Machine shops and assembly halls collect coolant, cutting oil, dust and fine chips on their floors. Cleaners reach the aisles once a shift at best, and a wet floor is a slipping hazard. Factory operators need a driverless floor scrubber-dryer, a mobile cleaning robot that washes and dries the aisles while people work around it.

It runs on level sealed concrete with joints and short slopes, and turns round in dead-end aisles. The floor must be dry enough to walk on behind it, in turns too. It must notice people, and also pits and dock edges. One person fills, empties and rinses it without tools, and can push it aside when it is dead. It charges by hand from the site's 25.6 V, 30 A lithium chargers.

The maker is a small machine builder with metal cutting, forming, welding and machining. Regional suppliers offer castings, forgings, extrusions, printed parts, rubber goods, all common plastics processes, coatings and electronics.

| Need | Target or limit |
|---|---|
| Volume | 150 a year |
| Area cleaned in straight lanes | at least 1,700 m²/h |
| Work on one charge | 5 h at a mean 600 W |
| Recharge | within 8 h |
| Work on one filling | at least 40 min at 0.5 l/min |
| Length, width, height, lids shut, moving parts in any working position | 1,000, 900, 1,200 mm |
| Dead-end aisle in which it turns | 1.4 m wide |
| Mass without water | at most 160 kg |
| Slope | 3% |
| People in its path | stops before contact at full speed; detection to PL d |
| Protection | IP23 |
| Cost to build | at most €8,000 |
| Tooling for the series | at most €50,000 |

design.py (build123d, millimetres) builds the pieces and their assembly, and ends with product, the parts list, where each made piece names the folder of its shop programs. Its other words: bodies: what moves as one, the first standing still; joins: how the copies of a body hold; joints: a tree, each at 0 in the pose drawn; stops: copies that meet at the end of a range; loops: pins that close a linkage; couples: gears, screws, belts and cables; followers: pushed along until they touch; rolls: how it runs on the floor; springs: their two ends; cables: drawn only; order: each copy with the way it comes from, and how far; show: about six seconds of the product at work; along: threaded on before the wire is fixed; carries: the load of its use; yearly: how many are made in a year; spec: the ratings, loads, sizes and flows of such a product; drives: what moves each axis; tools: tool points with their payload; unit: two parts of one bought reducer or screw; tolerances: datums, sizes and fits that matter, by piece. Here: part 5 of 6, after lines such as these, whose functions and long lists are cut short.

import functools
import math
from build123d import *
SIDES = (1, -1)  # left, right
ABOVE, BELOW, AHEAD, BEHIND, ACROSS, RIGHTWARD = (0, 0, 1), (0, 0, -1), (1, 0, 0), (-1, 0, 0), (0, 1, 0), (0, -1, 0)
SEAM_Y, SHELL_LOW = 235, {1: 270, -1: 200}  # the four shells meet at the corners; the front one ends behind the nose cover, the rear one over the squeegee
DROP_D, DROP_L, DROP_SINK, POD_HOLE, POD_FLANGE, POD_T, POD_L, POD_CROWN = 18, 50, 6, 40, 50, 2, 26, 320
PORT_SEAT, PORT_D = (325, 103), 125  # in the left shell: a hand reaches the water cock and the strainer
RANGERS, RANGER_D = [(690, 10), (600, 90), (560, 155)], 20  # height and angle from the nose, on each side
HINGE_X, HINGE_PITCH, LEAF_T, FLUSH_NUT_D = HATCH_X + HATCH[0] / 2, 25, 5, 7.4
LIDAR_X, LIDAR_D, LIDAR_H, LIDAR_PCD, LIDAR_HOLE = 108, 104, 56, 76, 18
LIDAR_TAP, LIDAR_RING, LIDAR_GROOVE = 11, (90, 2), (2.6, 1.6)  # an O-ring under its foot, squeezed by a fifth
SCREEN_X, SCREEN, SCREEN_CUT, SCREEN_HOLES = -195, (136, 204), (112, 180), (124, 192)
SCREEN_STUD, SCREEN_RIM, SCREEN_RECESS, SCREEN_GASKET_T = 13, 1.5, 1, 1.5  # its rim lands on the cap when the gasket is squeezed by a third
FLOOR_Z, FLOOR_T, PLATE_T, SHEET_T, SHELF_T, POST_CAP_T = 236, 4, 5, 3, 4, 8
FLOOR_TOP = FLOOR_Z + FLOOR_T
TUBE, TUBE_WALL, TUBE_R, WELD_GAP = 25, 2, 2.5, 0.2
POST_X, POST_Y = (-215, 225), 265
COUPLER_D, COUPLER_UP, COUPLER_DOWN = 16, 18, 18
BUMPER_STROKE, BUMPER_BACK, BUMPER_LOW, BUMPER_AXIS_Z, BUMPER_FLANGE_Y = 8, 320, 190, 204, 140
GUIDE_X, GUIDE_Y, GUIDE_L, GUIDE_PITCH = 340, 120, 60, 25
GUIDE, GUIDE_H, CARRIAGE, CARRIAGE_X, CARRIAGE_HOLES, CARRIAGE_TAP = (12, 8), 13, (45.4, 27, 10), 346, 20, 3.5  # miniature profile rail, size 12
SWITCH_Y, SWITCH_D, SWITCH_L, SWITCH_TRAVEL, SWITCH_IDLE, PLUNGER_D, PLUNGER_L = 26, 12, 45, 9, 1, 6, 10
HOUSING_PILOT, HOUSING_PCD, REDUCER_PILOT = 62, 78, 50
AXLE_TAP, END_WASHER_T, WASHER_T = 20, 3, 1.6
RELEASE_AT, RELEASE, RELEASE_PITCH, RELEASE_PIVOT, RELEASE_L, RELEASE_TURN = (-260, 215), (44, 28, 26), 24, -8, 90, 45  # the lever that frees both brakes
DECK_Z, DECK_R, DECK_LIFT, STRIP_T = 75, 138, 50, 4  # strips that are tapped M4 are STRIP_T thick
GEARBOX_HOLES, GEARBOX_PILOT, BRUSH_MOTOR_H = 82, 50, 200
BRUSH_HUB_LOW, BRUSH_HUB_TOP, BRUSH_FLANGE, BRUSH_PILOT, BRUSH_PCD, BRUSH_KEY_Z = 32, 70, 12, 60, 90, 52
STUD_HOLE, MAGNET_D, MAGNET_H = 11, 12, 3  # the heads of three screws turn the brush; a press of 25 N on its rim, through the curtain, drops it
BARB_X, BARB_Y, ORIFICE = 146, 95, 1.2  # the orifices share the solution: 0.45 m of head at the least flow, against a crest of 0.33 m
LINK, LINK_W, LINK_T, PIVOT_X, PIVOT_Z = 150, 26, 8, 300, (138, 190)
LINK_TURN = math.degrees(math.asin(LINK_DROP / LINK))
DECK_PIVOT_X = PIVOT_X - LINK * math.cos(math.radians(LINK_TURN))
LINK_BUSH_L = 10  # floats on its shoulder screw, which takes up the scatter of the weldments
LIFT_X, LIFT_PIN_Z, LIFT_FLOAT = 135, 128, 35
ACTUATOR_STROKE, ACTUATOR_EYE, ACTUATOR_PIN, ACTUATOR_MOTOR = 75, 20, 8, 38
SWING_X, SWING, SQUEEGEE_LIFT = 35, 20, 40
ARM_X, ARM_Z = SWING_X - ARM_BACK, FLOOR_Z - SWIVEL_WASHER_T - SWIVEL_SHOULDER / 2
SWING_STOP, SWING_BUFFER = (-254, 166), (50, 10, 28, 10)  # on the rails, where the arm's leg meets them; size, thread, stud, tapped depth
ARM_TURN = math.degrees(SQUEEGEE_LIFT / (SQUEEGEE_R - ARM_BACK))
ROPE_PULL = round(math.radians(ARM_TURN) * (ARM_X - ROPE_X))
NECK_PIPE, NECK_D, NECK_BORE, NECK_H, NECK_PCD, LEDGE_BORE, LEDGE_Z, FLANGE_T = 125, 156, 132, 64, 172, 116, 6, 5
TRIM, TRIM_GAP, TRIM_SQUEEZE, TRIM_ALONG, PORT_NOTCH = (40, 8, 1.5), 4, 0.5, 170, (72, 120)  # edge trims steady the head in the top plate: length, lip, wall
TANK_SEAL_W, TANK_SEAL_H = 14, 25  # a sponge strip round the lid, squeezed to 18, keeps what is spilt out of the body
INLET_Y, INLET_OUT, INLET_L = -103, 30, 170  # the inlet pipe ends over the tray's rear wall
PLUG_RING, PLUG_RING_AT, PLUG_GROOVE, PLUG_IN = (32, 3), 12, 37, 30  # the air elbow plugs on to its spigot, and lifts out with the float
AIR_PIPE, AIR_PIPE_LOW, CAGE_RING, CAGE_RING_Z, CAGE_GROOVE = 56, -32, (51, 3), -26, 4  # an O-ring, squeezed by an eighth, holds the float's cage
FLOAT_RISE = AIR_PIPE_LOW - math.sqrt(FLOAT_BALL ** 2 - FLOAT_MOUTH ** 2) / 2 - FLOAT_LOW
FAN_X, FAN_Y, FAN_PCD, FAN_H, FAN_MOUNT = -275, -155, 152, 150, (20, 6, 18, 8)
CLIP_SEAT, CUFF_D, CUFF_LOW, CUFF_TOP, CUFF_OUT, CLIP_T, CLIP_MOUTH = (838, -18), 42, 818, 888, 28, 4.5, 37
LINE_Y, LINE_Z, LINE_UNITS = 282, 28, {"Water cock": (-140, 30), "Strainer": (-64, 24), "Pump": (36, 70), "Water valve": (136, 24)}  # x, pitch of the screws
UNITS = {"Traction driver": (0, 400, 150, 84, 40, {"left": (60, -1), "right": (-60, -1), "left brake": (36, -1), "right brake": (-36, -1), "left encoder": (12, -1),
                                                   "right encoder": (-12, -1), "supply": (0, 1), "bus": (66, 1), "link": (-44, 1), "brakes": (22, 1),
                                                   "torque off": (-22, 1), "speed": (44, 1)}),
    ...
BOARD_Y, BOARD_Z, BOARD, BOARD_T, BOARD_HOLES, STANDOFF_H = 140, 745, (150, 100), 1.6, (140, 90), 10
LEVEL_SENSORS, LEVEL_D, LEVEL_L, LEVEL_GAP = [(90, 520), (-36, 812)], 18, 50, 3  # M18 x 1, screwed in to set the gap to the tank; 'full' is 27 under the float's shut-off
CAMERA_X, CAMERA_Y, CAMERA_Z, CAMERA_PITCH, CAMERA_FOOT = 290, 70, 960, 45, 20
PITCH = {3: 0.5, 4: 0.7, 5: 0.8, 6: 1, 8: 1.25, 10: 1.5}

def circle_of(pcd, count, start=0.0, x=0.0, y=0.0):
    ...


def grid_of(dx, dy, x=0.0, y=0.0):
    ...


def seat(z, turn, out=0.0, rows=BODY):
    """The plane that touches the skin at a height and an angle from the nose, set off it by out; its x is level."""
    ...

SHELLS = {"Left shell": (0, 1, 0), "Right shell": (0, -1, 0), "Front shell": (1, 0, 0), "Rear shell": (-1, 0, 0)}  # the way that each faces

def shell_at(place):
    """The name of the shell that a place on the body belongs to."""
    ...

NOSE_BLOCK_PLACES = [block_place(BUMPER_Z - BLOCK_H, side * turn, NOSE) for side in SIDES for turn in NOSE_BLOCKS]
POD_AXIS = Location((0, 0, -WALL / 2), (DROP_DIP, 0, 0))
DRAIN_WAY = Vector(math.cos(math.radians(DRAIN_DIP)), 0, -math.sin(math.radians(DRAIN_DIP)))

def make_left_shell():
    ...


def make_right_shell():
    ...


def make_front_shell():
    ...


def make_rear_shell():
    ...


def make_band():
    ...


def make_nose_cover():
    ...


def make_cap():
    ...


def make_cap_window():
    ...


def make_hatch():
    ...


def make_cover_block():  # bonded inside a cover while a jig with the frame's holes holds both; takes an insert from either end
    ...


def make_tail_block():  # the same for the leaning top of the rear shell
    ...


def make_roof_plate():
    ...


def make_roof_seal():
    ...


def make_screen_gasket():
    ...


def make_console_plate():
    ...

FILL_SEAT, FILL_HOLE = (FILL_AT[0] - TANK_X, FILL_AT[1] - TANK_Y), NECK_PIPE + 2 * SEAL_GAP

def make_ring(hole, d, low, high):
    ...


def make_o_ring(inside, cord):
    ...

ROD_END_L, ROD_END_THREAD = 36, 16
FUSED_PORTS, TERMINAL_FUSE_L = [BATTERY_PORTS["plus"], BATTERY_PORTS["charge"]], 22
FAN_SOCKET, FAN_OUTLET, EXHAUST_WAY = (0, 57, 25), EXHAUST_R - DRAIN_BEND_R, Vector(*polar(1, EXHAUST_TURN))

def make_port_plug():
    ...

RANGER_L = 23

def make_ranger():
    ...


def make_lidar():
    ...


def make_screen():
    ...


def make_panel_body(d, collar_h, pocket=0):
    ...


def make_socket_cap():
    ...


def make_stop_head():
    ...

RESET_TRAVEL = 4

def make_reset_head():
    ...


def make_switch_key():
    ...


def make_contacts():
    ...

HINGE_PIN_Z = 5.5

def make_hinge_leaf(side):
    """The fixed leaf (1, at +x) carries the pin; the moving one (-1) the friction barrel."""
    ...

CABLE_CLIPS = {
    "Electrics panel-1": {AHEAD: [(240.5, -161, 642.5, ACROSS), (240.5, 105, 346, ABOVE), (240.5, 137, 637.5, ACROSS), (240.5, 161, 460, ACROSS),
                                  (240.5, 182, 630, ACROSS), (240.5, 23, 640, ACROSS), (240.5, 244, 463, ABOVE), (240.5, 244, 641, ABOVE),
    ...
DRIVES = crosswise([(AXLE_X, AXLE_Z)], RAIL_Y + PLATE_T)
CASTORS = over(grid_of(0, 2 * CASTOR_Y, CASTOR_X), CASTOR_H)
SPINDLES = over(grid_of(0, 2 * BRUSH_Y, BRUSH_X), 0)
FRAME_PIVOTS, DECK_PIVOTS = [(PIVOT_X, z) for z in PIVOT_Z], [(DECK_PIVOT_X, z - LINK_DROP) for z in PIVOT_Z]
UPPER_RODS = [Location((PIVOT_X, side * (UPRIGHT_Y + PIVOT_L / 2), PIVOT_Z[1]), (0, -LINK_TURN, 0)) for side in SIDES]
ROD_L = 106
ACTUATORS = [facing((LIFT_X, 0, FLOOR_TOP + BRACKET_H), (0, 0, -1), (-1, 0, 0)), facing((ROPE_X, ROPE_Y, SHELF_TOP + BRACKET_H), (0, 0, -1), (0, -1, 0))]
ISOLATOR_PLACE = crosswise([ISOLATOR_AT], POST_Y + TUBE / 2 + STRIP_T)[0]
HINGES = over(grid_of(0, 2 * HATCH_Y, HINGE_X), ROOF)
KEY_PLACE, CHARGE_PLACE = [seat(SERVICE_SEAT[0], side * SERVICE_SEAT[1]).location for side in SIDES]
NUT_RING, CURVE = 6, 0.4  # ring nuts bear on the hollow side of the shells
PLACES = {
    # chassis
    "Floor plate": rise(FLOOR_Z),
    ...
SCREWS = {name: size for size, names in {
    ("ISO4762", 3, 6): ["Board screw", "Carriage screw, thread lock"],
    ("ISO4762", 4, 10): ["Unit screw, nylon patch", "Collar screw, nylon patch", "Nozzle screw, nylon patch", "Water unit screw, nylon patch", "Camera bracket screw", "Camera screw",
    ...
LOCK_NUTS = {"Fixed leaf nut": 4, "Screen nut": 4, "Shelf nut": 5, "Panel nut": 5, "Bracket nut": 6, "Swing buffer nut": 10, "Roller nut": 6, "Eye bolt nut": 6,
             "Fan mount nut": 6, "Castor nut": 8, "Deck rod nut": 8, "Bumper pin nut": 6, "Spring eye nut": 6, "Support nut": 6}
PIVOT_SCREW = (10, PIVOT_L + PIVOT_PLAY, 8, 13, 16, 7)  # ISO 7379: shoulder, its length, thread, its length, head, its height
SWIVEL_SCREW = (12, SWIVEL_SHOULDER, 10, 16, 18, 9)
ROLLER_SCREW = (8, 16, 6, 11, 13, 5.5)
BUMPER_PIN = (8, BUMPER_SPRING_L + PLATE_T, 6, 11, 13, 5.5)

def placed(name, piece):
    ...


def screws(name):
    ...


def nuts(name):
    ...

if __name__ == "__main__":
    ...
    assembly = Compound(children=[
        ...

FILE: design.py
        *placed("Left shell", make_left_shell()),  # Left shell
        *placed("Right shell", make_right_shell()),  # Right shell
        *placed("Front shell", make_front_shell()),  # Front shell
        *placed("Rear shell", make_rear_shell()),  # Rear shell
        *placed("Nose cover", make_nose_cover()),  # Nose cover
        *placed("Cap", make_cap()),  # Cap
        *placed("Cap window", make_cap_window()),  # Cap window
        *placed("Band", make_band()),  # Band
        *placed("Cover block", make_cover_block()),  # Cover block
        *placed("Tail block", make_tail_block()),  # Tail block
        *placed("Cover insert", make_ring(5, 6, -8, 0)),  # Cover insert
        *screws("Cover screw, nylon patch"),  # Cover screw, nylon patch
        *screws("Nose screw, nylon patch"),  # Nose screw, nylon patch
        *placed("Port plug", make_port_plug()),  # Port plug
        *placed("Cover spacer", make_ring(5.3, 10, 0, SHELL_LOW[1] - FLOOR_TOP)),  # Cover spacer
        *screws("Cover spacer screw, nylon patch"),  # Cover spacer screw, nylon patch
        *placed("Ultrasonic sensor", make_ranger()),  # Ultrasonic sensor
        *placed("Ultrasonic sensor nut", make_ring(RANGER_D, 27, 0, NUT_RING)),  # Ultrasonic sensor nut
        *placed("Key switch head", make_panel_body(22, 9)),  # Key switch head
        *placed("Key switch key", make_switch_key()),  # Key switch key
        *placed("Key switch contacts", make_contacts()),  # Key switch contacts
        *placed("Key switch nut", make_ring(22, 29, 0, NUT_RING)),  # Key switch nut
        *placed("Charging socket", make_panel_body(24, 6, 12)),  # Charging socket
        *placed("Charging socket nut", make_ring(24, 30, 0, NUT_RING)),  # Charging socket nut
        *placed("Charging socket cap", make_socket_cap()),  # Charging socket cap
        *placed("Roof plate", make_roof_plate()),  # Roof plate
        *placed("Roof seal", make_roof_seal()),  # Roof seal
        *placed("Roof washer", make_ring(6.4, 18, 0, WASHER_T)),  # Roof washer
        *screws("Roof screw, nylon patch"),  # Roof screw, nylon patch
        *placed("Hatch", make_hatch()),  # Hatch
        *placed("Hinge fixed leaf", make_hinge_leaf(1)),  # Hinge fixed leaf
        *placed("Hinge moving leaf", make_hinge_leaf(-1)),  # Hinge moving leaf
        *screws("Fixed leaf screw"),  # Fixed leaf screw
        *nuts("Fixed leaf nut"),  # Fixed leaf nut
        *screws("Moving leaf screw"),  # Moving leaf screw
        *placed("Hatch nut", make_ring(4, FLUSH_NUT_D, 0, SHEET_T)),  # Hatch nut
        *placed("Lidar", make_lidar()),  # Lidar
        *placed("Lidar ring", make_o_ring(*LIDAR_RING)),  # Lidar ring
        *screws("Lidar screw"),  # Lidar screw
        *placed("Console plate", make_console_plate()),  # Console plate
        *placed("Touch screen", make_screen()),  # Touch screen
        *placed("Screen gasket", make_screen_gasket()),  # Screen gasket
        *nuts("Screen nut"),  # Screen nut
        *placed("Stop button body", make_panel_body(22, 11, 5.8)),  # Stop button body
        *placed("Stop button head", make_stop_head()),  # Stop button head
        *placed("Stop button contacts", make_contacts()),  # Stop button contacts
        *placed("Stop button nut", make_ring(22, 29, 0, NUT_RING)),  # Stop button nut
        *placed("Reset button body", make_panel_body(22, 9, 8)),  # Reset button body
        *placed("Reset button head", make_reset_head()),  # Reset button head
        *placed("Reset button contacts", make_contacts()),  # Reset button contacts
        *placed("Reset button nut", make_ring(22, 29, 0, NUT_RING)),  # Reset button nut
    ])


# ================================================================ product
LEFT, RIGHT = 0, 1
HANDS = {"left": LEFT, "right": RIGHT}


def every(*names):
    return [f"{name}-{k + 1}" for name in names for k in range(len(PLACES[name]))]


def half(hand, *names):
    """The copies on the left or on the right."""
    return [copy for name in names for copy in every(name)[hand * len(PLACES[name]) // 2:(hand + 1) * len(PLACES[name]) // 2]]


def place_of(copy):
    name, number = copy.rsplit("-", 1)
    return PLACES[name][int(number) - 1]


def xyz(vector):
    return [round(v, 4) + 0.0 for v in vector]


def point(copy, local=(0, 0, 0)):
    return xyz((place_of(copy) * Pos(*local)).position)


def way(copy, local=(0, 0, 1)):
    return xyz(Vector(point(copy, local)) - Vector(point(copy)))


def joined(kind, copies, hosts):
    """The copies are shared out evenly among the hosts."""
    return [[copy, hosts[k * len(hosts) // len(copies)], kind] for k, copy in enumerate(copies)]


def put(copies, direction, travel):
    return [{"put": copies, "from": list(direction), "travel": travel}]


def fit(copies, travel, local=(0, 0, 1)):
    """Steps that bring the copies in, each along an axis of its own."""
    ways = {}
    for copy in copies:
        ways.setdefault(tuple(way(copy, local)), []).append(copy)
    return [step for direction, group in ways.items() for step in put(group, direction, travel)]


def fasten(*names):
    return [step for name in names for step in fit(every(name), 40)]


def reach_in(copies, travel=12):
    """Small parts behind the frame's tubes come in from the nearer side."""
    return [{"put": [copy], "path": [[travel * c for c in way(copy)], [0, math.copysign(80, point(copy)[1]), 0]]} for copy in copies]


def group(name, steps, direction, travel):
    return [{"group": name, "steps": steps}, *put(["@" + name], direction, travel)]


def made(material, finish, *names):
    return {name: {"folder": name.lower().replace(" ", "_"), "material": material, "finish": finish} for name in names}


def bought(what, material, finish, grams, **more):
    return {"bought": what, "material": material, "finish": finish, "grams": grams, **more}


def stainless(standard):
    return {"bought": f"{standard} stainless", "material": "stainless steel", "finish": "stainless steel"}


def thread(male, d, start, end, pitch=None):
    return {"male": male, "d": d, "pitch": pitch or PITCH[d], "from": list(start), "to": list(end)}


def tapped(d, points, start, end):
    return [thread(False, d, (x, y, start), (x, y, end)) for x, y in points]


def shoulder_screw(d, length, size, tip, *_):
    return bought(f"shoulder screw {d} x {length - length % 1:.0f}, M{size}, ISO 7379, stainless A2", "stainless steel", "stainless steel",
                  round(d * d * (length + 22) / 160), threads=[thread(True, size, (0, 0, 0), (0, 0, -tip))])


def hinge(name, base, at, axis, **more):
    return {"name": name, "type": "hinge", "on": base, "moves": name, "at": xyz(at), "axis": list(axis), **more}


def slide(name, base, moves, copy, axis, travel, **more):
    return {"name": name, "type": "slide", "on": base, "moves": moves, "at": point(copy), "axis": list(axis), "range": [0, travel], **more}


BLACK, ORANGE, SILVER = "#141614 plastic", "#ffa63c plastic", "#e4e6e8 paint"
GEAR_MOTOR = "brushless gear motor 24 V 200 W 3000 rpm, planetary reducer 30:1, brake 1 N m with cable release, encoder"
BRUSH_MOTOR = "brush gear motor 24 V 150 W, planetary gearbox 20:1, 150 rpm, 8 N m"
ACTUATOR = f"electric linear actuator 24 V, 500 N, 10 mm/s, stroke {ACTUATOR_STROKE}, self-locking, with end switches and potentiometer"
CASTOR = "swivel castor 75 x 28, grey non-marking tread, plate 77 x 67, 75 kg"
TYRE = "press-on polyurethane tyre 200 x 50 on a steel band, bore 170"
RANGER = "ultrasonic range sensor 5 V, M20 x 1, bus type"
ROD_END = "female rod end M8, right-hand, bore 8, 10 kN"
STOP_BUTTON = "emergency stop mushroom button, 22 mm hole, 40 mm head, 2 NC, IP65"
RESET_BUTTON = "flush push button, 22 mm hole, 1 NO, IP65"
ISOLATOR_UNIT = "two-pole rotary battery isolator 48 V, 2 x 150 A, covered M8 studs, lockable, IP66"
DROP_SENSOR = "time-of-flight drop sensor 24 V 1 W, {}, range 2 m, with two test-pulsed outputs that are on only while it sees the floor"
KEY_SWITCH = "on-off key switch for a 22 mm hole, 1 NO"
TORQUE_HINGE = "friction torque hinge 40 x 40, three knuckles, 0.8 N m"
CHARGE_SOCKET = "charging socket 24 mm, 30 V 30 A, with a pilot contact that the plug opens, and a rubber cap"
GUIDE_UNIT = f"profile rail and carriage miniature 12, long, stainless, {GUIDE_L} long, tapped M4 from below"
BUMPER_SWITCH = f"plunger limit switch M12 x 1, 24 V 1 A, 2 NC with positive opening, {SWITCH_TRAVEL} mm travel, IP67"
RELEASE_UNIT = "latching brake release lever for two Bowden cables, with an interlock switch 24 V 1 A, 2 NC with positive opening, IP67"
WATER_COCK = "three-way ball valve, 9 mm barbs: run, shut and drain"
UNIT_NAMES = {"Traction driver": ("two-channel brushless motor driver 24 V, 2 x 25 A peak, CAN, encoder inputs and repeaters, brake outputs, safe torque off", 700),
              "Brush driver": ("two-channel dc motor driver 24 V, 2 x 20 A peak, CAN", 480),
              "Fan driver": ("brushless fan driver 24 V 20 A, CAN", 280),
              "Main fuse": ("fuse holder with fuses 60 A and 10 A, 32 V", 150),
              "Contactor": ("dc contactor 24 V 100 A, with precharge stage, mirror contact and coil diode", 520),
              "Distribution block": ("fused distribution block 32 V, 100 A, 4 ways (30, 20, 15 and 10 A), with a minus bar", 220),
              "Safety relay": ("programmable safety relay 24 V, eight inputs of two channels, speed monitor, reset input, feedback loop, three safe outputs and CAN", 320),
              "Converter": ("dc converter 24 V to 12 V 60 W, with key input and two switched 24 V outputs of 3 A", 260),
              "Computer": ("fanless navigation computer 12 V 20 W, CAN, Ethernet, USB", 1100)}
WATER_NAMES = {"Water cock": (WATER_COCK, 70), "Strainer": ("inline water strainer, 9 mm barbs", 120), "Pump": ("diaphragm dosing pump 24 V 15 W, 1 l/min", 520),
               "Water valve": ("solenoid valve 24 V 5 W, normally closed, two outlets", 180)}

PIECES = {
    **made("ABS", BLACK, *SHELLS),
    **made("ABS", ORANGE, "Band", "Nose cover"),
    **made("ABS", SILVER, "Cap"),
    **made("PC", "#1c211e plastic", "Cap window"),
    **made("aluminium 5052-H32", SILVER, "Hatch"),
    **made("mild steel S235", "black paint", "Floor plate", "Rail", "Castor beam", "Pivot boss", "Post", "Post cap", "Side tube", "Cross tube", "Bumper bracket",
           "Isolator plate"),
    "Bumper stop": {"folder": "pivot_boss", "material": "mild steel S235", "finish": "black paint"},
    **made("mild steel S235", "zinc steel", "Battery tray", "Battery strap", "Actuator bracket"),
    **made("aluminium 5052-H32", "aluminium", "Tank shelf", "Top plate", "Roof plate", "Console plate", "Electrics panel", "Camera bracket", "Bumper plate",
           "Scanner bracket", "Tank rib"),
    **made("aluminium 6061-T6", "aluminium", "Bearing housing", "Brush hub", "Swivel block", "Roof post"),
    **made("aluminium 6061-T6", "black paint", "Wheel hub"),
    **made("stainless steel 303", "stainless steel", "Axle", "Bearing spacer"),
    **made("stainless steel 304", "stainless steel", "Lower link", "Link tube", "Squeegee arm", "Arm web", "Bumper spring", "Trail spring", "Debris tray"),
    **made("stainless steel 304", "black paint", "Deck plate", "Deck rim", "Deck upright", "Lift lug", "Curtain band",
           "Squeegee plate", "Front wall", "Rear wall", "Front strap", "Rear strap", "Support bracket"),
    **made("rubber NBR", "black rubber", "Splash curtain", "Front blade", "Rear blade", "Channel plug"),
    **made("rubber EPDM", "black rubber", "Roof seal"),
    **made("foam", "black rubber", "Lid gasket", "Well gasket", "Screen gasket", "Battery pad"),
    **made("acrylic", "clear", "Recovery lid", "Lid grip"),
    **made("acetal (POM)", "black plastic", "Guard roller"),
    "Support wheel": {"folder": "guard_roller", "material": "acetal (POM)", "finish": "black plastic"},
    **made("HDPE", "#d9dcd6 plastic", "Clean tank", "Recovery tank", "Outlet spigot", "Drain spigot", "Air spigot", "Inlet pipe"),
    **made("ABS", "#24272a plastic", "Cover block", "Fill collar", "Well", "Exhaust pipe"),
    **made("PP", "#24272a plastic", "Tank lid", "Debris basket"),
    **made("PA12", "#24272a plastic", "Suction nozzle", "Float cage", "Air elbow", "Drain elbow", "Hose clip", "Tail block"),
    **made("PA12", BLACK, "Drop pod"),
    **made("FR4", "green", "Controller board"),
    **{name: stainless(f"{standard} M{d}x{length}") for name, (standard, d, length) in SCREWS.items()},
    **{name: stainless(f"ISO10511 M{d}") for name, d in LOCK_NUTS.items()},
    **{name: stainless(what) for name, what in {
        "Rod lock nut": "ISO4035 M8", "Weld nut": "ISO4032 M6", "Deck pivot nut, thread lock": "ISO4032 M8", "Swivel nut, thread lock": "ISO4032 M10",
        "Upper rod": f"ROD M8x{ROD_L}"}.items()},
    "Pin clip": {"bought": "DIN6799 6", "material": "stainless steel", "finish": "stainless steel"},
    **{name: {"bought": what} for name, what in {
        "Clinch nut": "CLINCH M4", "Panel clinch nut": "CLINCH M4", "Scanner clinch nut": "CLINCH M4", "Bumper clinch nut": "CLINCH M5", "Strap nut": "ISO4032 M6",
        "Standoff": f"STANDOFF M3x{STANDOFF_H}", "Cover insert": "INSERT M5x8", "Brush magnet": f"MAGNET {MAGNET_D}x{MAGNET_H}",
        "Bearing inner ring": "BEARING 6204", "Bearing outer ring": "BEARING 6204"}.items()},
    **{name: shoulder_screw(*PIVOT_SCREW) for name in ("Frame pivot screw, thread lock", "Deck pivot screw", "Arm pivot screw, thread lock")},
    "Swivel screw": shoulder_screw(*SWIVEL_SCREW),
    **{name: shoulder_screw(*ROLLER_SCREW) for name in ("Roller screw", "Support screw")},
    "Bumper pin": shoulder_screw(*BUMPER_PIN),
    "Swivel washer": bought("hardened washer 10.2 x 24 x 2, 300 HV, stainless", "stainless steel", "stainless steel", 5.8),
    "Hatch nut": bought("flush self-clinching nut M4 for 3 mm sheet, stainless", "stainless steel", "stainless steel", 0.7, threads=tapped(4, [(0, 0)], 0, SHEET_T)),
    "Guide rail": bought(GUIDE_UNIT, "stainless steel", "ground steel", 39, threads=tapped(4, [(k * GUIDE_PITCH, 0) for k in (-1, 0, 1)], 0, GUIDE[1])),
    "Guide carriage": bought(GUIDE_UNIT, "stainless steel", "ground steel", 54, threads=tapped(3, grid_of(CARRIAGE_HOLES, CARRIAGE_HOLES), GUIDE_H, GUIDE_H - CARRIAGE_TAP)),
    "Bumper switch": bought(BUMPER_SWITCH, "stainless steel", "stainless steel", 28, threads=[thread(True, SWITCH_D, (0, 0, 0), (0, 0, -SWITCH_L), 1)]),
    "Bumper switch plunger": bought(BUMPER_SWITCH, "stainless steel", "chrome", 3),
    "Bumper switch nut": bought("sensor lock nut M12 x 1, stainless", "stainless steel", "stainless steel", 4, threads=[thread(False, SWITCH_D, (0, 0, 0), (0, 0, 4), 1)]),
    "Release base": bought(RELEASE_UNIT, "zinc die-cast", "black paint", 175, threads=tapped(5, grid_of(RELEASE_PITCH, 0), 0, 14)),
    "Release lever": bought(RELEASE_UNIT, "zinc die-cast", "red paint", 70),
    **{name: bought(f"flanged plain bush 10 x 12 x {LINK_BUSH_L}, flange 18, plastic", "acetal (POM)", "grey plastic", 1) for name in ("Link bush", "Arm bush")},
    "Swivel bush": bought("flanged plain bush 12 x 14 x 12, flange 20, plastic", "acetal (POM)", "grey plastic", 1),
    **{name: bought("parallel key DIN6885 A 6 x 6 x 20, stainless A4", "stainless steel", "stainless steel", 5) for name in ("Axle key", "Brush key")},

    **{name: bought("shaft end washer M6, 25 x 3, stainless A2", "stainless steel", "stainless steel", 11) for name in ("Wheel washer", "Brush washer")},
    **{name: bought("rubber grommet for a 50 mm hole, bore 42", "rubber EPDM", "black rubber", 8) for name in ("Floor grommet", "Shelf grommet", "Grommet")},
    **{name: bought(f"rubber buffer mount {size} x {size} M{d}, stud {stud} mm and tapped hole", "rubber CR", "black rubber", grams,
                    threads=[thread(True, d, (0, 0, 0), (0, 0, -stud)), *tapped(d, [(0, 0)], size, size - depth)])
       for name, (size, d, stud, depth), grams in (("Swing buffer", SWING_BUFFER, 200), ("Fan mount", FAN_MOUNT, 20))},
    "Bore circlip": bought("bore circlip DIN 472 47 x 1.75, groove 49.5 x 1.85", "spring steel", "blackened steel", 6.5),
    "Shaft circlip": bought("shaft circlip DIN 471 20 x 1.2, groove 19 x 1.3", "spring steel", "blackened steel", 1.3),
    "Shaft seal": bought("radial lip seal 25 x 40 x 7 with dust lip, NBR", "rubber NBR", "black rubber", 8),
    "Actuator pin": bought("headed pin 8 x 60, grooved for an E-clip, stainless", "stainless steel", "stainless steel", 25),
    "Cover spacer": bought("plain aluminium sleeve 5.3 x 10 x 30", "aluminium", "aluminium", 4.6),
    "Roof washer": bought("wide sealing washer M6, 18 x 1.6, stainless A2 with a bonded lip", "stainless steel", "stainless steel", 2.8),
    "Hose grommet": bought("rubber grommet for an 80 mm hole, bore 72", "rubber EPDM", "black rubber", 14),
    "Neck seal": bought(f"pipe-to-tank seal for a {NECK_PIPE} pipe in a {FILL_HOLE} hole, NBR", "rubber NBR", "black rubber", 28),
    "Mouth seal": bought(f"self-adhesive closed-cell EPDM sponge strip {TANK_SEAL_W} x {TANK_SEAL_H}, 0.85 m, its ends glued", "foam", "black rubber", 40),
    "Edge trim": bought(f"clip-on rubber edge trim for {SHEET_T} mm sheet, {TRIM[0]} long", "rubber EPDM", "black rubber", 3),
    "Coupler": bought("sealed panel feed-through for two M12 plugs, M16 x 1.5, IP67, each coded differently", "brass", "chrome", 30,
                      threads=[thread(True, COUPLER_D, (0, 0, 0), (0, 0, -12), 1.5)]),
    "Coupler nut": bought("gland lock nut M16 x 1.5, nickel-plated", "brass", "chrome", 4, threads=[thread(False, COUPLER_D, (0, 0, 0), (0, 0, 4), 1.5)]),
    "Exhaust grommet": bought("rubber grommet for a 40 mm hole, bore 32", "rubber EPDM", "black rubber", 6),
    "Port plug": bought(f"closed rubber grommet for a {PORT_D} mm hole", "rubber EPDM", "#141614 rubber", 48),
    "Cable clip": bought("self-adhesive cable clip 20 x 20, for bundles to 14", "PA6", "black plastic", 1),
    "Pin shim": bought("shim washers 8 x 14, DIN 988, stainless, stacked to suit", "stainless steel", "stainless steel", 1.6),
    "Pin spacer": bought("nylon spacer sleeve 8.2 x 14 x 13", "PA6", "white plastic", 1.6),
    "Tyre band": bought(TYRE, "steel", "blackened steel", 640),
    "Tyre": bought(TYRE, "polyurethane rubber", "#202220 rubber", 420),
    "Reducer housing": bought(GEAR_MOTOR, "steel and aluminium", "black paint", 1100, threads=tapped(6, circle_of(HOUSING_PCD, 4, 45), -PLATE_T, -PLATE_T - 14)),
    "Reducer output": bought(GEAR_MOTOR, "steel", "steel", 450),
    "Drive stator": bought(GEAR_MOTOR, "steel and copper", "black paint", 1250),
    "Drive rotor": bought(GEAR_MOTOR, "steel", "steel", 480),
    "Drive brake": bought(GEAR_MOTOR, "steel", "zinc steel", 400),
    "Drive encoder": bought(GEAR_MOTOR, "PA6", "black plastic", 60),
    "Castor plate": bought(CASTOR, "zinc steel", "zinc steel", 153),
    "Castor fork": bought(CASTOR, "zinc steel", "zinc steel", 194),
    "Castor wheel": bought(CASTOR, "rubber", "#6f736e rubber", 87),
    "Brush motor": bought(BRUSH_MOTOR, "steel and aluminium", "black paint", 4000, threads=tapped(6, grid_of(GEARBOX_HOLES, GEARBOX_HOLES), 0, 10)),
    "Brush shaft": bought(BRUSH_MOTOR, "stainless steel", "steel", 250, threads=tapped(6, [(0, 0)], BRUSH_HUB_LOW + 1, BRUSH_HUB_LOW + 19)),
    "Brush": bought("disc scrubbing brush 264 mm, polypropylene tufts, steel drive plate", "PP and steel", "#2a2c2a plastic", 850),
    "Hose barb": bought(f"metering hose fitting M10 x 1, 9 mm barb, orifice {ORIFICE}", "brass", "brass", 14, threads=[thread(True, 10, (0, 0, 0), (0, 0, -8), 1)]),
    "Rod end": bought(ROD_END, "zinc steel", "zinc steel", 33, threads=tapped(8, [(0, 0)], -ROD_END_L, ROD_END_THREAD - ROD_END_L)),
    "Rod end ball": bought(ROD_END, "bearing steel", "chrome", 10),
    "Actuator housing": bought(ACTUATOR, "aluminium and zinc", "aluminium", 700),
    "Actuator rod": bought(ACTUATOR, "stainless steel", "chrome", 200),
    "Star knob": bought("star knob 32, M6 x 16", "PA6 and stainless steel", "black plastic", 14, threads=[thread(True, 6, (0, 0, 0), (0, 0, -16))]),
    **{name: bought("eye bolt M6, stainless A2", "stainless steel", "stainless steel", 45, threads=[thread(True, 6, (0, 0, 0), (0, 0, -13))]) for name in ("Eye bolt", "Spring eye")},
    "Battery": bought("LiFePO4 battery 25.6 V 150 Ah, with protection board and thermistors", "cells in a steel case", "#30383f paint", 32000,
                      threads=[thread(False, 8, (x, y, z), (x - 12, y, z)) for x, y, z in FUSED_PORTS]),
    **{name: bought(f"covered battery terminal fuse {amps} A, 58 V, M8", "copper and PA6", "red plastic", 45, threads=[thread(True, 8, (0, 0, 0), (0, 0, -10))])
       for name, amps in (("Battery fuse", 80), ("Charge fuse", 35))},
    "Battery isolator": bought(ISOLATOR_UNIT, "copper and PA6", "black plastic", 380),
    "Battery isolator knob": bought(ISOLATOR_UNIT, "PA6", "red plastic", 25),
    "Suction fan": bought("brushless bypass suction fan 24 V 250 W", "aluminium and steel", "grey paint", 1900),
    "Silencer": bought("exhaust silencer for a 32 mm port", "foam", "dark grey", 15),
    "Float ball": bought("hollow float ball 45 mm", "PP", "white plastic", 12),
    **{name: {"bought": "ORING {}x{}".format(*size), "material": "rubber NBR", "finish": "black rubber"}
       for name, size in (("Cage ring", CAGE_RING), ("Elbow ring", PLUG_RING), ("Lidar ring", LIDAR_RING))},
    "Demister": bought("demister sleeve 72 x 82 x 89, open-cell filter foam", "foam", "dark grey", 4),
    "Water cock handle": bought(WATER_COCK, "PP", "blue plastic", 4),
    "Drain bend": bought("moulded hose bend 90 degrees, 32 bore", "rubber EPDM", "black rubber", 110),
    "Exhaust bend": bought("moulded hose bend 90 degrees, 32 bore, short legs", "rubber EPDM", "black rubber", 45),
    **{name: bought("worm drive hose clamp 32 to 50, stainless", "stainless steel", "stainless steel", 24) for name in ("Hose clamp", "Exhaust clamp")},
    "Drain hose clamp": bought("worm drive hose clamp 32 to 50, black stainless", "stainless steel", "blackened steel", 24),
    "Drain hose": bought("drain hose 32 bore with cuff and plug", "rubber EPDM", "#26292a rubber", 240),
    "Drain cuff": bought("drain hose 32 bore with cuff and plug", "rubber EPDM", "#26292a rubber", 60),
    **{name: bought(what, "PP", "grey plastic", grams, threads=tapped(4, grid_of(LINE_UNITS[name][1], 0), 0, 10)) for name, (what, grams) in WATER_NAMES.items()},
    **{name: bought(what, "aluminium case", "#3b4450 paint", grams) for name, (what, grams) in UNIT_NAMES.items()},
    "Level sensor": bought("capacitive level sensor 5 V, M18 x 1", "PBT", "blue plastic", 20, threads=[thread(True, LEVEL_D, (0, 0, 0), (0, 0, LEVEL_L), 1)]),
    **{name: bought("sensor lock nut M18 x 1", "PBT", "black plastic", 2, threads=[thread(False, d, (0, 0, 0), (0, 0, 4), 1)])
       for name, d in (("Level sensor nut", LEVEL_D), ("Drop sensor nut", DROP_D))},
    "Drop sensor": bought(DROP_SENSOR.format("18 mm barrel"), "PBT", "black plastic", 18),
    "Castor drop sensor": bought(DROP_SENSOR.format("M18 x 1"), "PBT", "black plastic", 18, threads=[thread(True, DROP_D, (0, 0, 0), (0, 0, DROP_L), 1)]),
    "Ultrasonic sensor": bought(RANGER, "PBT", BLACK, 12, threads=[thread(True, RANGER_D, (0, 0, -0.5), (0, 0, -RANGER_L), 1)]),
    "Ultrasonic sensor nut": bought(RANGER, "PBT", BLACK, 2, threads=[thread(False, RANGER_D, (0, 0, 0), (0, 0, NUT_RING), 1)]),
    "Obstacle scanner": bought("solid-state safety scanner 24 V 3 W, PL d, 150 degrees wide, protective field to 1.1 m, 60 ms, two test-pulsed outputs, IP65",
                               "PC", "#3a2a18 plastic", 170, threads=tapped(4, grid_of(CAMERA_PITCH, 0), 0, 9)),
    "Camera": bought("stereo depth camera, USB, 2 W", "aluminium", "dark grey paint", 75, threads=tapped(4, grid_of(CAMERA_PITCH, 0), 0, 9)),
    "Lidar": bought("scanning lidar 12 V 8 W, 360 degrees, Ethernet", "aluminium", "#8a8d8c paint", 590, threads=tapped(4, circle_of(LIDAR_PCD, 3), 0, LIDAR_TAP)),
    "Touch screen": bought("touch screen 7 inch, 12 V 5 W, with sounder, IP65 front", "glass and aluminium", "black plastic", 520,
                           threads=[thread(True, 4, (x, y, 0), (x, y, -SCREEN_STUD)) for x, y in grid_of(*SCREEN_HOLES)]),
    "Hinge fixed leaf": bought(TORQUE_HINGE, "zinc die-cast", "chrome", 38),
    "Hinge moving leaf": bought(TORQUE_HINGE, "zinc die-cast", "chrome", 27),
    "Stop button body": bought(STOP_BUTTON, "PA6", "grey plastic", 14, threads=[thread(True, 22, (0, 0, -0.5), (0, 0, -13), 1.5)]),
    "Stop button head": bought(STOP_BUTTON, "PA6", "red plastic", 14),
    "Stop button nut": bought(STOP_BUTTON, "PA6", "grey plastic", 4, threads=[thread(False, 22, (0, 0, 0), (0, 0, NUT_RING), 1.5)]),
    "Stop button contacts": bought(STOP_BUTTON, "PA6", "grey plastic", 30),
    "Reset button body": bought(RESET_BUTTON, "PA6", "grey plastic", 12, threads=[thread(True, 22, (0, 0, -0.5), (0, 0, -13), 1.5)]),
    "Reset button head": bought(RESET_BUTTON, "PA6", "blue plastic", 2),
    "Reset button nut": bought(RESET_BUTTON, "PA6", "grey plastic", 4, threads=[thread(False, 22, (0, 0, 0), (0, 0, NUT_RING), 1.5)]),
    "Reset button contacts": bought(RESET_BUTTON, "PA6", "grey plastic", 20),
    "Key switch head": bought(KEY_SWITCH, "PA6", "black plastic", 12, threads=[thread(True, 22, (0, 0, -0.5), (0, 0, -13), 1.5)]),
    "Key switch key": bought(KEY_SWITCH, "zinc alloy", "chrome", 6),
    "Key switch nut": bought(KEY_SWITCH, "PA6", "grey plastic", 3, threads=[thread(False, 22, (0, 0, 0), (0, 0, NUT_RING), 1.5)]),
    "Key switch contacts": bought(KEY_SWITCH, "PA6", "grey plastic", 20),
    "Charging socket": bought(CHARGE_SOCKET, "PA6", "black plastic", 25, threads=[thread(True, 24, (0, 0, -2), (0, 0, -16), 1.5)]),
    "Charging socket cap": bought(CHARGE_SOCKET, "rubber EPDM", "black rubber", 4),
    "Charging socket nut": bought(CHARGE_SOCKET, "PA6", "black plastic", 3, threads=[thread(False, 24, (0, 0, 0), (0, 0, NUT_RING), 1.5)]),
}

WHEEL_PARTS = ("Axle", "Axle key", "Bearing inner ring", "Bearing spacer", "Shaft circlip", "Wheel hub", "Tyre band", "Tyre", "Wheel washer", "Wheel screw, thread lock", "Reducer output")
BRUSH_PARTS = ("Brush shaft", "Brush key", "Brush hub", "Brush washer", "Brush screw, thread lock", "Drive screw, thread lock", "Brush magnet", "Brush")
NOSE_COPIES = every("Cover block")[-len(NOSE_BLOCK_PLACES):]
BODIES = {
    "frame": every("Floor plate"),
    **{f"{hand} {body}": half(k, *names) for hand, k in HANDS.items() for body, names in {
        "wheel": WHEEL_PARTS, "rotor": ["Drive rotor"], "castor": ["Castor fork"], "castor wheel": ["Castor wheel"], "brush": BRUSH_PARTS,
        "upper rod": ["Upper rod", "Rod lock nut", "Rod end"], "guard roller": ["Guard roller"], "support wheel": ["Support wheel"],
        "plunger": ["Bumper switch plunger"], "hatch": ["Hatch", "Hinge moving leaf", "Moving leaf screw", "Hatch nut"]}.items()},
    "bumper": every("Nose cover", "Nose screw, nylon patch", "Obstacle scanner", "Bumper plate", "Bumper clinch nut", "Guide carriage", "Carriage screw, thread lock",
                    "Bumper pin", "Bumper pin nut", "Scanner bracket", "Scanner clinch nut", "Scanner bracket screw, nylon patch", "Scanner screw, nylon patch") + NOSE_COPIES,
    "brake release": every("Release lever"),
    "water cock": every("Water cock handle"),
    "lower links": every("Lower link", "Link tube", "Link bush"),
    "deck": every("Deck plate", "Deck rim", "Splash curtain", "Curtain band", "Curtain screw, thread lock", "Deck upright", "Lift lug", "Brush motor", "Brush motor screw, thread lock",
                  "Hose barb", "Deck pivot screw", "Deck pivot nut, thread lock", "Deck rod bolt", "Deck rod nut")
            + every("Rod end ball")[1::2] + ["Actuator pin-2", "Pin shim-2", "Pin clip-2", "Pin spacer-3", "Pin spacer-4"],
    "deck actuator": ["Actuator housing-1"],
    "deck actuator rod": ["Actuator rod-1"],
    "squeegee actuator rod": ["Actuator rod-2"],
    "squeegee swivel": every("Swivel block", "Swivel bush", "Arm pivot screw, thread lock"),
    "squeegee": every("Squeegee arm", "Arm bush", "Squeegee plate", "Front wall", "Rear wall", "Front blade", "Rear blade", "Front strap", "Rear strap", "Blade screw, nylon patch",
                      "Channel plug", "Weld nut", "Star knob", "Roller screw", "Roller nut", "Suction nozzle", "Nozzle screw, nylon patch", "Eye bolt", "Eye bolt nut",
                      "Arm web", "Support bracket", "Support screw", "Support nut"),
    "float": every("Float ball"),
    "stop button": every("Stop button head"),
    "reset button": every("Reset button head"),
    "key": every("Key switch key"),
    "isolator": every("Battery isolator knob"),
}


def carried(cover, *names):
    """The copies of these pieces that a cover carries."""
    return [copy for copy in every(*names) if cover == ("Nose cover" if copy in NOSE_COPIES else shell_at(place_of(copy)))]


CLIP_HOSTS = dict(zip(every("Cable clip"), [host for host, faces in CABLE_CLIPS.items() for clips in faces.values() for _ in clips]))
INSERTS = dict(zip([block for block in every("Cover block", "Tail block") if block not in NOSE_COPIES], every("Cover insert")))
JOINS = [
    *joined("weld", every("Rail", "Post", "Strap nut"), every("Floor plate")),
    *joined("weld", every("Rail"), every("Castor beam")),
    *joined("weld", every("Pivot boss"), every("Rail")),
    *joined("weld", every("Bumper bracket", "Bumper stop"), every("Floor plate", "Bumper bracket")),
    *joined("press", every("Bumper clinch nut", "Scanner clinch nut"), every("Bumper plate")),
    *joined("press", every("Hatch nut"), every("Hatch")),
    *joined("weld", every("Post cap"), every("Post")),
    *joined("weld", every("Post"), every("Side tube") * 2),
    *joined("weld", every("Post"), every("Cross tube")[:2]),
    *joined("weld", every("Side tube"), every("Cross tube")[2:]),
    *joined("weld", every("Isolator plate"), every("Side tube")[:1]),
    *joined("weld", every("Tank rib"), every("Tank shelf")),
    *joined("press", every("Clinch nut"), every("Top plate")),
    *joined("snap", every("Floor grommet", "Exhaust grommet"), every("Floor plate")),
    *joined("snap", every("Hose grommet", "Shelf grommet"), every("Tank shelf")),
    *joined("snap", every("Grommet"), every("Electrics panel")),
    *joined("snap", every("Edge trim"), every("Top plate")),
    *joined("press", every("Tyre band"), every("Wheel hub")),
    *joined("press", every("Bearing inner ring"), every("Axle")),  # a light transition fit, between shoulder and circlip
    *joined("press", every("Bearing outer ring"), every("Bearing housing")),  # a light transition fit, between shoulder and circlip
    *joined("press", every("Shaft seal"), every("Bearing housing")),
    *joined("snap", every("Bore circlip"), every("Bearing housing")),
    *joined("snap", every("Shaft circlip"), every("Axle")),
    *joined("weld", every("Deck rim", "Deck upright", "Lift lug"), every("Deck plate")),
    *joined("glue", every("Brush magnet"), every("Brush hub")),
    *joined("magnet", every("Brush magnet"), every("Brush")),
    *joined("weld", every("Lower link"), every("Link tube")),
    *joined("press", every("Link bush"), every("Lower link")),
    *joined("snap", every("Pin clip"), every("Actuator pin")),
    *joined("press", every("Swivel bush"), every("Swivel block")),
    *joined("press", every("Arm bush"), every("Squeegee arm")),
    *joined("weld", every("Front wall", "Rear wall", "Weld nut", "Support bracket"), every("Squeegee plate")),
    *joined("weld", every("Arm web"), every("Squeegee arm")),
    *joined("glue", every("Battery pad"), every("Battery strap")),
    *joined("glue", every("Channel plug"), every("Squeegee plate")),
    *joined("weld", every("Outlet spigot", "Drain spigot"), every("Clean tank", "Recovery tank")),
    *joined("weld", every("Air spigot", "Inlet pipe"), every("Recovery tank")),
    *[["Recovery tank-1", seat_copy, "rests"] for seat_copy in every("Tank shelf", "Tank rib")],
    *joined("snap", every("Neck seal"), every("Clean tank")),
    *joined("press", every("Fill collar"), every("Neck seal")),  # pushed through the rubber; screws hold it
    *joined("rests", every("Debris basket", "Tank lid"), every("Fill collar")),
    *joined("glue", every("Well"), every("Fill collar")),
    *joined("glue", every("Well gasket", "Mouth seal", "Roof seal"), every("Roof plate")),
    *joined("glue", every("Roof seal"), every("Cap")),
    *joined("glue", every("Lid gasket", "Lid grip"), every("Recovery lid")),
    *joined("rests", every("Lid gasket", "Debris tray"), every("Recovery tank")),
    *joined("snap", every("Cage ring", "Elbow ring"), every("Air elbow")),
    *joined("press", every("Elbow ring"), every("Air spigot")),
    *joined("press", every("Float cage"), every("Cage ring")),
    *joined("press", every("Demister"), every("Float cage")),  # stretched over it
    *joined("press", every("Exhaust bend", "Exhaust pipe"), every("Suction fan", "Exhaust bend")),  # pushed on by hand, and held by the clamps
    *joined("clamp", every("Exhaust clamp"), every("Exhaust bend")),
    *joined("press", every("Silencer"), every("Exhaust pipe")),
    *joined("press", every("Drain bend"), every("Drain spigot")),  # pushed on by hand, and held by its clamp
    *joined("clamp", every("Hose clamp"), every("Drain bend")),
    *joined("glue", every("Drain elbow", "Hose clip"), every("Right shell", "Front shell")),
    *joined("press", every("Drain hose"), every("Drain elbow")),  # pushed on by hand, and held by its clamp
    *joined("clamp", every("Drain hose clamp"), every("Drain hose")),
    *joined("snap", every("Drain cuff"), every("Hose clip")),
    *joined("press", every("Stop button contacts", "Reset button contacts", "Key switch contacts"),
            every("Stop button body", "Reset button body", "Key switch head")),  # they latch on
    *joined("press", every("Standoff", "Panel clinch nut"), every("Electrics panel")),
    *[[insert, block, "press"] for block, insert in INSERTS.items()],  # set with heat
    *[[block, f"{cover}-1", "glue"] for cover in (*SHELLS, "Nose cover") for block in carried(cover, "Cover block", "Tail block")],
    *[[clip, host, "glue"] for clip, host in CLIP_HOSTS.items()],
    *joined("glue", every("Drop pod"), every("Front shell")),
    *joined("glue", every("Drop sensor"), every("Drop pod")),
    *joined("snap", every("Port plug"), every("Left shell")),
    *joined("glue", every("Cap window", "Band"), every("Cap")),
]

JOINTS = [
    *[joint for hand, k in HANDS.items() for joint in (
        hinge(f"{hand} wheel", "frame", DRIVES[k].position, ACROSS),
        hinge(f"{hand} rotor", "frame", DRIVES[k].position, ACROSS),
        hinge(f"{hand} castor", "frame", CASTORS[k].position, ABOVE),
        hinge(f"{hand} castor wheel", f"{hand} castor", PLACES["Castor wheel"][k].position, ACROSS),
        hinge(f"{hand} upper rod", "frame", UPPER_RODS[k].position, ACROSS, range=[0, 2 * LINK_TURN]))],  # on ball joints
    hinge("lower links", "frame", (PIVOT_X, 0, PIVOT_Z[0]), ACROSS, range=[0, 2 * LINK_TURN]),
    hinge("deck", "lower links", (DECK_PIVOT_X, 0, DECK_PIVOTS[0][1]), ACROSS, range=[-2 * LINK_TURN, 0]),
    hinge("deck actuator", "frame", ACTUATORS[0].position, ACROSS, range=[-1, 1]),
    slide("deck lift", "deck actuator", "deck actuator rod", "Actuator rod-1", ABOVE, DECK_LIFT),
    hinge("squeegee swivel", "frame", (SWING_X, 0, ARM_Z), ABOVE, range=[-SWING, SWING]),
    hinge("squeegee", "squeegee swivel", (ARM_X, 0, ARM_Z), ACROSS, range=[0, ARM_TURN]),
    slide("squeegee lift", "frame", "squeegee actuator rod", "Actuator rod-2", ABOVE, ROPE_PULL),  # the rest of the stroke slackens the rope
    *[joint for hand, k in HANDS.items() for joint in (
        hinge(f"{hand} brush", "deck", SPINDLES[k].position, ABOVE),
        hinge(f"{hand} guard roller", "squeegee", PLACES["Guard roller"][k].position, ABOVE),
        hinge(f"{hand} support wheel", "squeegee", PLACES["Support wheel"][k].position, ACROSS),
        slide(f"{hand} plunger", "frame", f"{hand} plunger", half(k, "Bumper switch plunger")[0], BEHIND, SWITCH_TRAVEL),
        hinge(f"{hand} hatch", "frame", HINGES[k].position + Vector(0, 0, HINGE_PIN_Z), ACROSS, range=[0, 180],
              holds_by=half(k, "Hinge fixed leaf", "Hinge moving leaf")))],
    slide("bumper", "frame", "bumper", "Guide carriage-1", BEHIND, BUMPER_STROKE),
    hinge("brake release", "frame", point("Release base-1", (RELEASE_PIVOT, 0, 0)), RIGHTWARD, range=[0, RELEASE_TURN], holds_by=every("Release base", "Release lever")),
    hinge("water cock", "frame", point("Water cock-1", (0, 0, LINE_Z)), ACROSS, range=[-90, 90], holds_by=every("Water cock", "Water cock handle")),
    slide("float", "frame", "float", "Float ball-1", ABOVE, FLOAT_RISE, holds_by="load"),  # its weight keeps it down, and the water lifts it
    slide("stop button", "frame", "stop button", "Stop button head-1", way("Stop button head-1", BELOW), 5, holds_by=every("Stop button body", "Stop button head")),
    slide("reset button", "frame", "reset button", "Reset button head-1", way("Reset button head-1", BELOW), RESET_TRAVEL,
          holds_by=every("Reset button body", "Reset button head")),
    hinge("isolator", "frame", ISOLATOR_PLACE.position, ACROSS, range=[0, 90], holds_by=every("Battery isolator", "Battery isolator knob")),
    hinge("key", "frame", KEY_PLACE.position, way("Key switch key-1"), range=[-90, 0], holds_by=every("Key switch head", "Key switch key")),
]


def wheel_steps(hand):
    """A gear motor goes in from below; its bearing housing, built aside, is screwed to it through the rail."""
    k, out = HANDS[hand], way(half(HANDS[hand], "Axle")[0])
    inward = [-v for v in out]
    inner, outer, keys = (half(k, name) for name in ("Bearing inner ring", "Bearing outer ring", "Axle key"))
    housing = [{"put": half(k, "Bearing housing")},
               *put([inner[1], outer[1]], inward, 60), *put(half(k, "Bearing spacer"), inward, 50), *put([inner[0], outer[0]], inward, 30),
               *put(half(k, "Bore circlip"), inward, 20), *put(half(k, "Shaft seal"), out, 20), *put(half(k, "Axle"), out, 100),
               *put(half(k, "Shaft circlip"), inward, 50), *fit(keys, 20)]
    wheel = [{"put": half(k, "Wheel hub")}, *put(half(k, "Tyre band", "Tyre"), inward, 70)]
    return [{"put": half(k, "Reducer housing", "Reducer output", "Drive stator", "Drive rotor", "Drive brake", "Drive encoder"),
             "path": [[4 * v for v in inward], [0, 0, -160]]},
            *group(f"{hand} axle", housing, out, 60), *fit(half(k, "Housing screw, thread lock"), 40), *group(f"{hand} wheel", wheel, out, 100),
            *fit(half(k, "Wheel washer"), 20), *fit(half(k, "Wheel screw, thread lock"), 30)]


def brush_steps(hand):
    k = HANDS[hand]
    hub = [{"put": half(k, "Brush hub")}, *put(half(k, "Drive screw, thread lock"), BELOW, 30), *put(half(k, "Brush magnet"), BELOW, 20)]
    return [*put(half(k, "Brush motor", "Brush shaft"), ABOVE, 60), *fit(half(k, "Brush motor screw, thread lock"), 40), *fit(half(k, "Brush key"), 20),
            *group(f"{hand} brush hub", hub, BELOW, 50), *fit(half(k, "Brush washer"), 20), *fit(half(k, "Brush screw, thread lock"), 30)]


def rod_steps(hand):
    k = HANDS[hand]
    ends = [step for end, ball in zip(half(k, "Rod end"), half(k, "Rod end ball")) for step in put([end, ball], way(end), 30)]
    return group(f"{hand} upper rod", [{"put": half(k, "Upper rod")}, *fit(half(k, "Rod lock nut"), 30, BELOW), *ends], BEHIND, 130)


def pin_steps(number):
    spacers = [f"Pin spacer-{2 * number - 1}", f"Pin spacer-{2 * number}"]
    steps = [*fit(spacers, 30, BEHIND), *fit([f"Actuator pin-{number}"], 70), *fit([f"Pin shim-{number}"], 12), *fit([f"Pin clip-{number}"], 28, BEHIND)]
    if f"Actuator pin-{number}" not in BODIES["deck"]:
        return steps
    for step, aside in zip(steps, (120, 141, 120, 120)):  # the deck's come down through the opening of a brush motor
        first = Vector(step.pop("from")) * step.pop("travel")
        start = Vector(point(step["put"][0])) + first
        step["path"] = [xyz(first), [0, round(math.copysign(aside, start.Y) - start.Y), 0], [round(LIFT_X - start.X) - 1, 0, 0], [0, 0, 200]]
    return steps


def cover_steps(cover, *more):
    """A cover gets its blocks, sensors and fittings on the bench, and goes on from the side that it faces."""
    blocks = carried(cover, "Cover block", "Tail block")
    steps = [{"put": every(cover)}, *fit(blocks, 40, BEHIND), *fit([INSERTS[block] for block in blocks if block in INSERTS], 12),
             *fit(carried(cover, "Ultrasonic sensor"), 40), *fit(carried(cover, "Ultrasonic sensor nut"), 40), *more]
    return group(cover.lower(), steps, SHELLS.get(cover, AHEAD), 200)


def clip_steps(*hosts):
    clips = [clip for clip, host in CLIP_HOSTS.items() if host in every(*hosts)]
    low = [clip for clip in clips if point(clip)[2] == FLOOR_TOP and abs(point(clip)[1]) > POST_Y - TUBE]
    return fit([clip for clip in clips if clip not in low], 20) + reach_in(low, 20)


def strap_steps(k):
    return group(f"strap {k + 1}", [{"put": half(k, "Battery strap")}, *put(half(k, "Battery pad"), BELOW, 230)], ABOVE, 230)


def tank_steps(name, spigot, *more):
    return group(name.lower(), [{"put": every(name)}, *put(every(spigot), BELOW, 30), *more], ABOVE, 420)


ORDER = [
    # the chassis is welded and coated
    {"put": every("Floor plate")}, *put(every("Strap nut", "Rail"), BELOW, 20), *put(every("Castor beam"), BELOW, 20), *fit(every("Pivot boss"), 30, BELOW),
    *put(every("Post"), ABOVE, 20), *put(every("Side tube"), ABOVE, 420), *put(every("Cross tube"), ABOVE, 420), *put(every("Post cap"), ABOVE, 20),
    *put(every("Bumper bracket"), BELOW, 20), *put(every("Bumper stop"), AHEAD, 20), *put(every("Isolator plate"), ACROSS, 20),
    *put(every("Floor grommet", "Exhaust grommet"), ABOVE, 20), *clip_steps("Floor plate", "Rail"),
    # the bumper's slide, the brake lever and the water line
    *[step for k in HANDS.values() for step in put(half(k, "Guide rail", "Guide carriage"), BELOW, 20)], *fasten("Guide screw, thread lock"),
    *[step for k in HANDS.values() for step in put(half(k, "Bumper switch", "Bumper switch plunger"), BEHIND, 50)], *fasten("Bumper switch nut"),
    *group("bumper plate", [{"put": every("Bumper plate")}, *fasten("Bumper clinch nut", "Scanner clinch nut")], BELOW, 40), *fasten("Carriage screw, thread lock"),
    *put(every("Bumper spring"), BELOW, 30), *fit(every("Bumper pin"), 60), *fit(every("Bumper pin nut"), 20),
    *group("scanner", [{"put": every("Scanner bracket")}, *fasten("Obstacle scanner", "Scanner screw, nylon patch")], BELOW, 20),
    *fasten("Scanner bracket screw, nylon patch"), *put(every("Castor drop sensor"), BELOW, 60), *fasten("Drop sensor nut"),
    *put(every("Release base", "Release lever"), ACROSS, 30), *fasten("Release screw, thread lock"),
    *put(every("Water cock", "Water cock handle"), ABOVE, 30), *put(every("Strainer", "Pump", "Water valve"), ABOVE, 20), *fasten("Water unit screw, nylon patch"),
    # the deck's links
    *group("links", [{"put": every("Link tube")}, *[step for k in HANDS.values() for step in put(half(k, "Lower link"), (0, SIDES[k], 0), 20)],
                     *fit(every("Link bush"), 20)], BEHIND, 130),
    *fasten("Frame pivot screw, thread lock"),
    *[step for hand in HANDS for step in rod_steps(hand)], *fasten("Frame rod bolt, thread lock"),
    # the squeegee's carrier
    *fit(every("Swing buffer"), 40), *fasten("Swing buffer nut"),
    *group("carrier", [{"put": every("Swivel block")}, *fit(every("Swivel bush"), 20), *put(every("Squeegee arm"), BELOW, 70), *put(every("Arm web"), BELOW, 140),
                       *fit(every("Arm bush"), 20), *fasten("Arm pivot screw, thread lock", "Eye bolt", "Eye bolt nut"), *put(every("Swivel washer"), ABOVE, 20)], BELOW, 240),
    *fasten("Swivel screw", "Swivel nut, thread lock"), *fasten("Spring eye", "Spring eye nut"), *put(every("Trail spring"), BELOW, 60),
    # running gear
    *[step for hand in HANDS for step in wheel_steps(hand)],
    *[step for k in HANDS.values() for step in put(half(k, "Castor plate", "Castor fork", "Castor wheel"), BELOW, 30)],
    *fasten("Castor bolt", "Castor nut"),
    # brush deck and its lift
    *put(every("Actuator bracket")[:2], ABOVE, 20), *fit(every("Bracket bolt")[:4], 40), *fit(every("Bracket nut")[:4], 20),
    *put(["Actuator housing-1", "Actuator rod-1"], ABOVE, 140), *pin_steps(1),
    *group("deck", [{"put": every("Deck plate")}, *put(every("Deck rim"), BELOW, 20), *put(every("Deck upright", "Lift lug"), ABOVE, 20),
                    *[step for hand in HANDS for step in brush_steps(hand)], *fasten("Hose barb"),
                    *put(every("Splash curtain"), BELOW, 40), *put(every("Curtain band"), ABOVE, 260), *fasten("Curtain screw, thread lock")], BELOW, 300),
    *fasten("Deck pivot screw", "Deck pivot nut, thread lock"), *put(every("Deck rod nut"), BEHIND, 30), *fasten("Deck rod bolt"), *pin_steps(2),
    # the battery slides in from the tail; it lasts for years, and is changed with the covers off
    *group("battery", [{"put": every("Battery tray")}, *put(every("Battery"), ABOVE, 40), *fasten("Battery fuse", "Charge fuse"),
                       *[step for k in (0, 1) for step in strap_steps(k)]], BEHIND, 400),
    *fasten("Strap screw, nylon patch"),
    # the shelf, with the fan
    *group("shelf", [{"put": every("Tank shelf")}, *put(every("Tank rib"), ABOVE, 20), *clip_steps("Tank shelf"),
                     *fasten("Hose grommet", "Shelf grommet", "Fan mount", "Fan mount nut", "Suction fan", "Fan screw, nylon patch"),
                     *group("exhaust", [{"put": every("Exhaust bend")}, *fit(every("Exhaust clamp")[:1], 20, BELOW), *fit(every("Exhaust clamp")[1:], 20)], xyz(EXHAUST_WAY), 30),
                     *put(every("Exhaust pipe"), BELOW, 100),
                     *put(every("Actuator bracket")[2:], ABOVE, 20), *fit(every("Bracket bolt")[4:], 40), *fit(every("Bracket nut")[4:], 20)], ABOVE, 540),
    *fasten("Shelf screw"), *reach_in(every("Shelf nut")), *clip_steps("Post", "Side tube", "Cross tube"), *put(every("Silencer"), BELOW, 40),
    *put(every("Battery isolator", "Battery isolator knob"), ACROSS, 40), *fasten("Isolator screw, nylon patch"),
    # tanks and top plate
    *tank_steps("Clean tank", "Outlet spigot"),
    *tank_steps("Recovery tank", "Drain spigot", *put(every("Air spigot"), BEHIND, 40), *put(every("Inlet pipe"), BEHIND, INLET_L)),
    *put(every("Drain bend"), BELOW, 30), *fit(every("Hose clamp"), 30, BELOW), *put(every("Neck seal"), ABOVE, 20),
    *group("top plate", [{"put": every("Top plate")}, *clip_steps("Top plate"), *fit(every("Edge trim"), 12, AHEAD),
                         *fasten("Clinch nut", "Roof post", "Roof post screw, thread lock", "Coupler", "Coupler nut")], ABOVE, 130),
    *fasten("Top plate screw, thread lock"), *put(every("Fill collar"), ABOVE, 50),
    *group("camera", [{"put": every("Camera bracket")}, *fasten("Camera", "Camera screw")], ABOVE, 20), *fasten("Collar screw, nylon patch", "Camera bracket screw"),
    *put(every("Well"), ABOVE, 20), *put(every("Debris basket"), ABOVE, 220), *put(every("Tank lid"), ABOVE, 80),
    # the electrics are built on their panel
    *group("electrics", [{"put": every("Electrics panel")}, *fit(every("Standoff"), 20, BELOW), *fasten("Panel clinch nut"), *put(every("Grommet"), AHEAD, 20),
                         *clip_steps("Electrics panel"), *put(every(*UNITS), AHEAD, 20), *fit(every("Unit screw, nylon patch"), 80),
                         *fasten("Level sensor", "Level sensor nut", "Controller board", "Board screw")], AHEAD, 200),
    *fasten("Panel screw"), *reach_in(every("Panel nut")),
    {"put": ["Actuator housing-2", "Actuator rod-2"], "path": [[0, 0, 130], [0, 70, 0], [-150, 0, 0]]}, *pin_steps(3),
    # what the operator lifts out of the recovery tank to rinse
    {"group": "float", "steps": [{"put": every("Float cage")}, *put(every("Float ball"), ABOVE, 130), *put(every("Demister"), BELOW, 100),
                                 *group("air elbow", [{"put": every("Air elbow")}, *put(every("Cage ring"), BELOW, 15), *put(every("Elbow ring"), BEHIND, 20)], ABOVE, 20)]},
    {"put": ["@float"], "path": [[PLUG_IN + 10, 0, 0], [0, 0, 220]]}, *put(every("Debris tray"), ABOVE, 140),
    *group("recovery lid", [{"put": every("Recovery lid")}, *put(every("Lid gasket"), BELOW, 20), *put(every("Lid grip"), ABOVE, 20)], ABOVE, 30),
    # covers
    *cover_steps("Right shell", *put(every("Drain elbow"), RIGHTWARD, 150)),  # first, while a hand still reaches the drain bend from either end
    *cover_steps("Left shell", *fit(every("Port plug"), 20)), *put(every("Cover spacer"), ABOVE, 20),
    *cover_steps("Front shell", *put(every("Hose clip"), xyz(seat(*CLIP_SEAT).z_dir), 20), *fit(every("Drop pod"), 50, Plane(POD_AXIS).z_dir), *fit(every("Drop sensor"), 30, BELOW)),
    *cover_steps("Rear shell", *fit(every("Key switch head", "Key switch key"), 40), *fasten("Key switch nut"), *fit(every("Key switch contacts"), 30, BELOW),
                 *fit(every("Charging socket", "Charging socket cap"), 40), *fasten("Charging socket nut")),
    *fasten("Cover screw, nylon patch"), *fit(every("Cover spacer screw, nylon patch"), 70),
    *cover_steps("Nose cover"), *fasten("Nose screw, nylon patch"),
    *group("cap", [{"put": every("Cap")}, *put(every("Roof seal"), BELOW, 130), *put(every("Roof plate", "Console plate"), BELOW, 130),
                   *put(every("Cap window"), BELOW, 130), *put(every("Well gasket", "Mouth seal"), BELOW, 130), *clip_steps("Roof plate"),
                   *put(every("Band"), ABOVE, 400),
                   *fasten("Lidar ring", "Lidar", "Lidar screw", "Screen gasket", "Touch screen", "Screen nut"),
                   *fit(every("Stop button body", "Stop button head"), 40), *fit(every("Reset button body", "Reset button head"), 40),
                   *fasten("Stop button nut", "Reset button nut"), *fit(every("Stop button contacts", "Reset button contacts"), 30, BELOW),
                   *[step for hand, k in HANDS.items() for step in group(f"{hand} hatch", [{"put": half(k, "Hatch")}, *put(half(k, "Hatch nut"), BELOW, 10)], ABOVE, 20)],
                   *[step for k in HANDS.values() for step in put(half(k, "Hinge fixed leaf", "Hinge moving leaf"), ABOVE, 20)],
                   *fasten("Fixed leaf screw", "Fixed leaf nut", "Moving leaf screw")], ABOVE, 400),  # its three leads are plugged in while it is held up
    *fasten("Roof washer", "Roof screw, nylon patch"),
    # what the operator fits by hand
    *group("drain hose", [{"put": every("Drain hose", "Drain cuff")}, *fit(every("Drain hose clamp"), 30, BELOW)], xyz(DRAIN_WAY), 80),
    *put(every("Brush"), BELOW, 40),
    *group("squeegee", [{"put": every("Squeegee plate")}, *put(every("Front wall", "Rear wall", "Weld nut"), BELOW, 30), *put(every("Support bracket"), ABOVE, 20),
                        *put(every("Channel plug"), BELOW, 50),
                        *put(every("Front blade", "Rear blade"), BELOW, 50), *put(every("Front strap"), AHEAD, 30), *put(every("Rear strap"), BELOW, 50),
                        *fasten("Blade screw, nylon patch", "Guard roller", "Roller screw", "Roller nut", "Suction nozzle", "Nozzle screw, nylon patch"),
                        *put(every("Support wheel"), BEHIND, 40), *fit(every("Support screw"), 30), *fasten("Support nut")], BEHIND, 260),
    *fasten("Star knob"),
]


def port(copy, at, out=ABOVE):
    return Vector(point(copy, at)), Vector(way(copy, out))
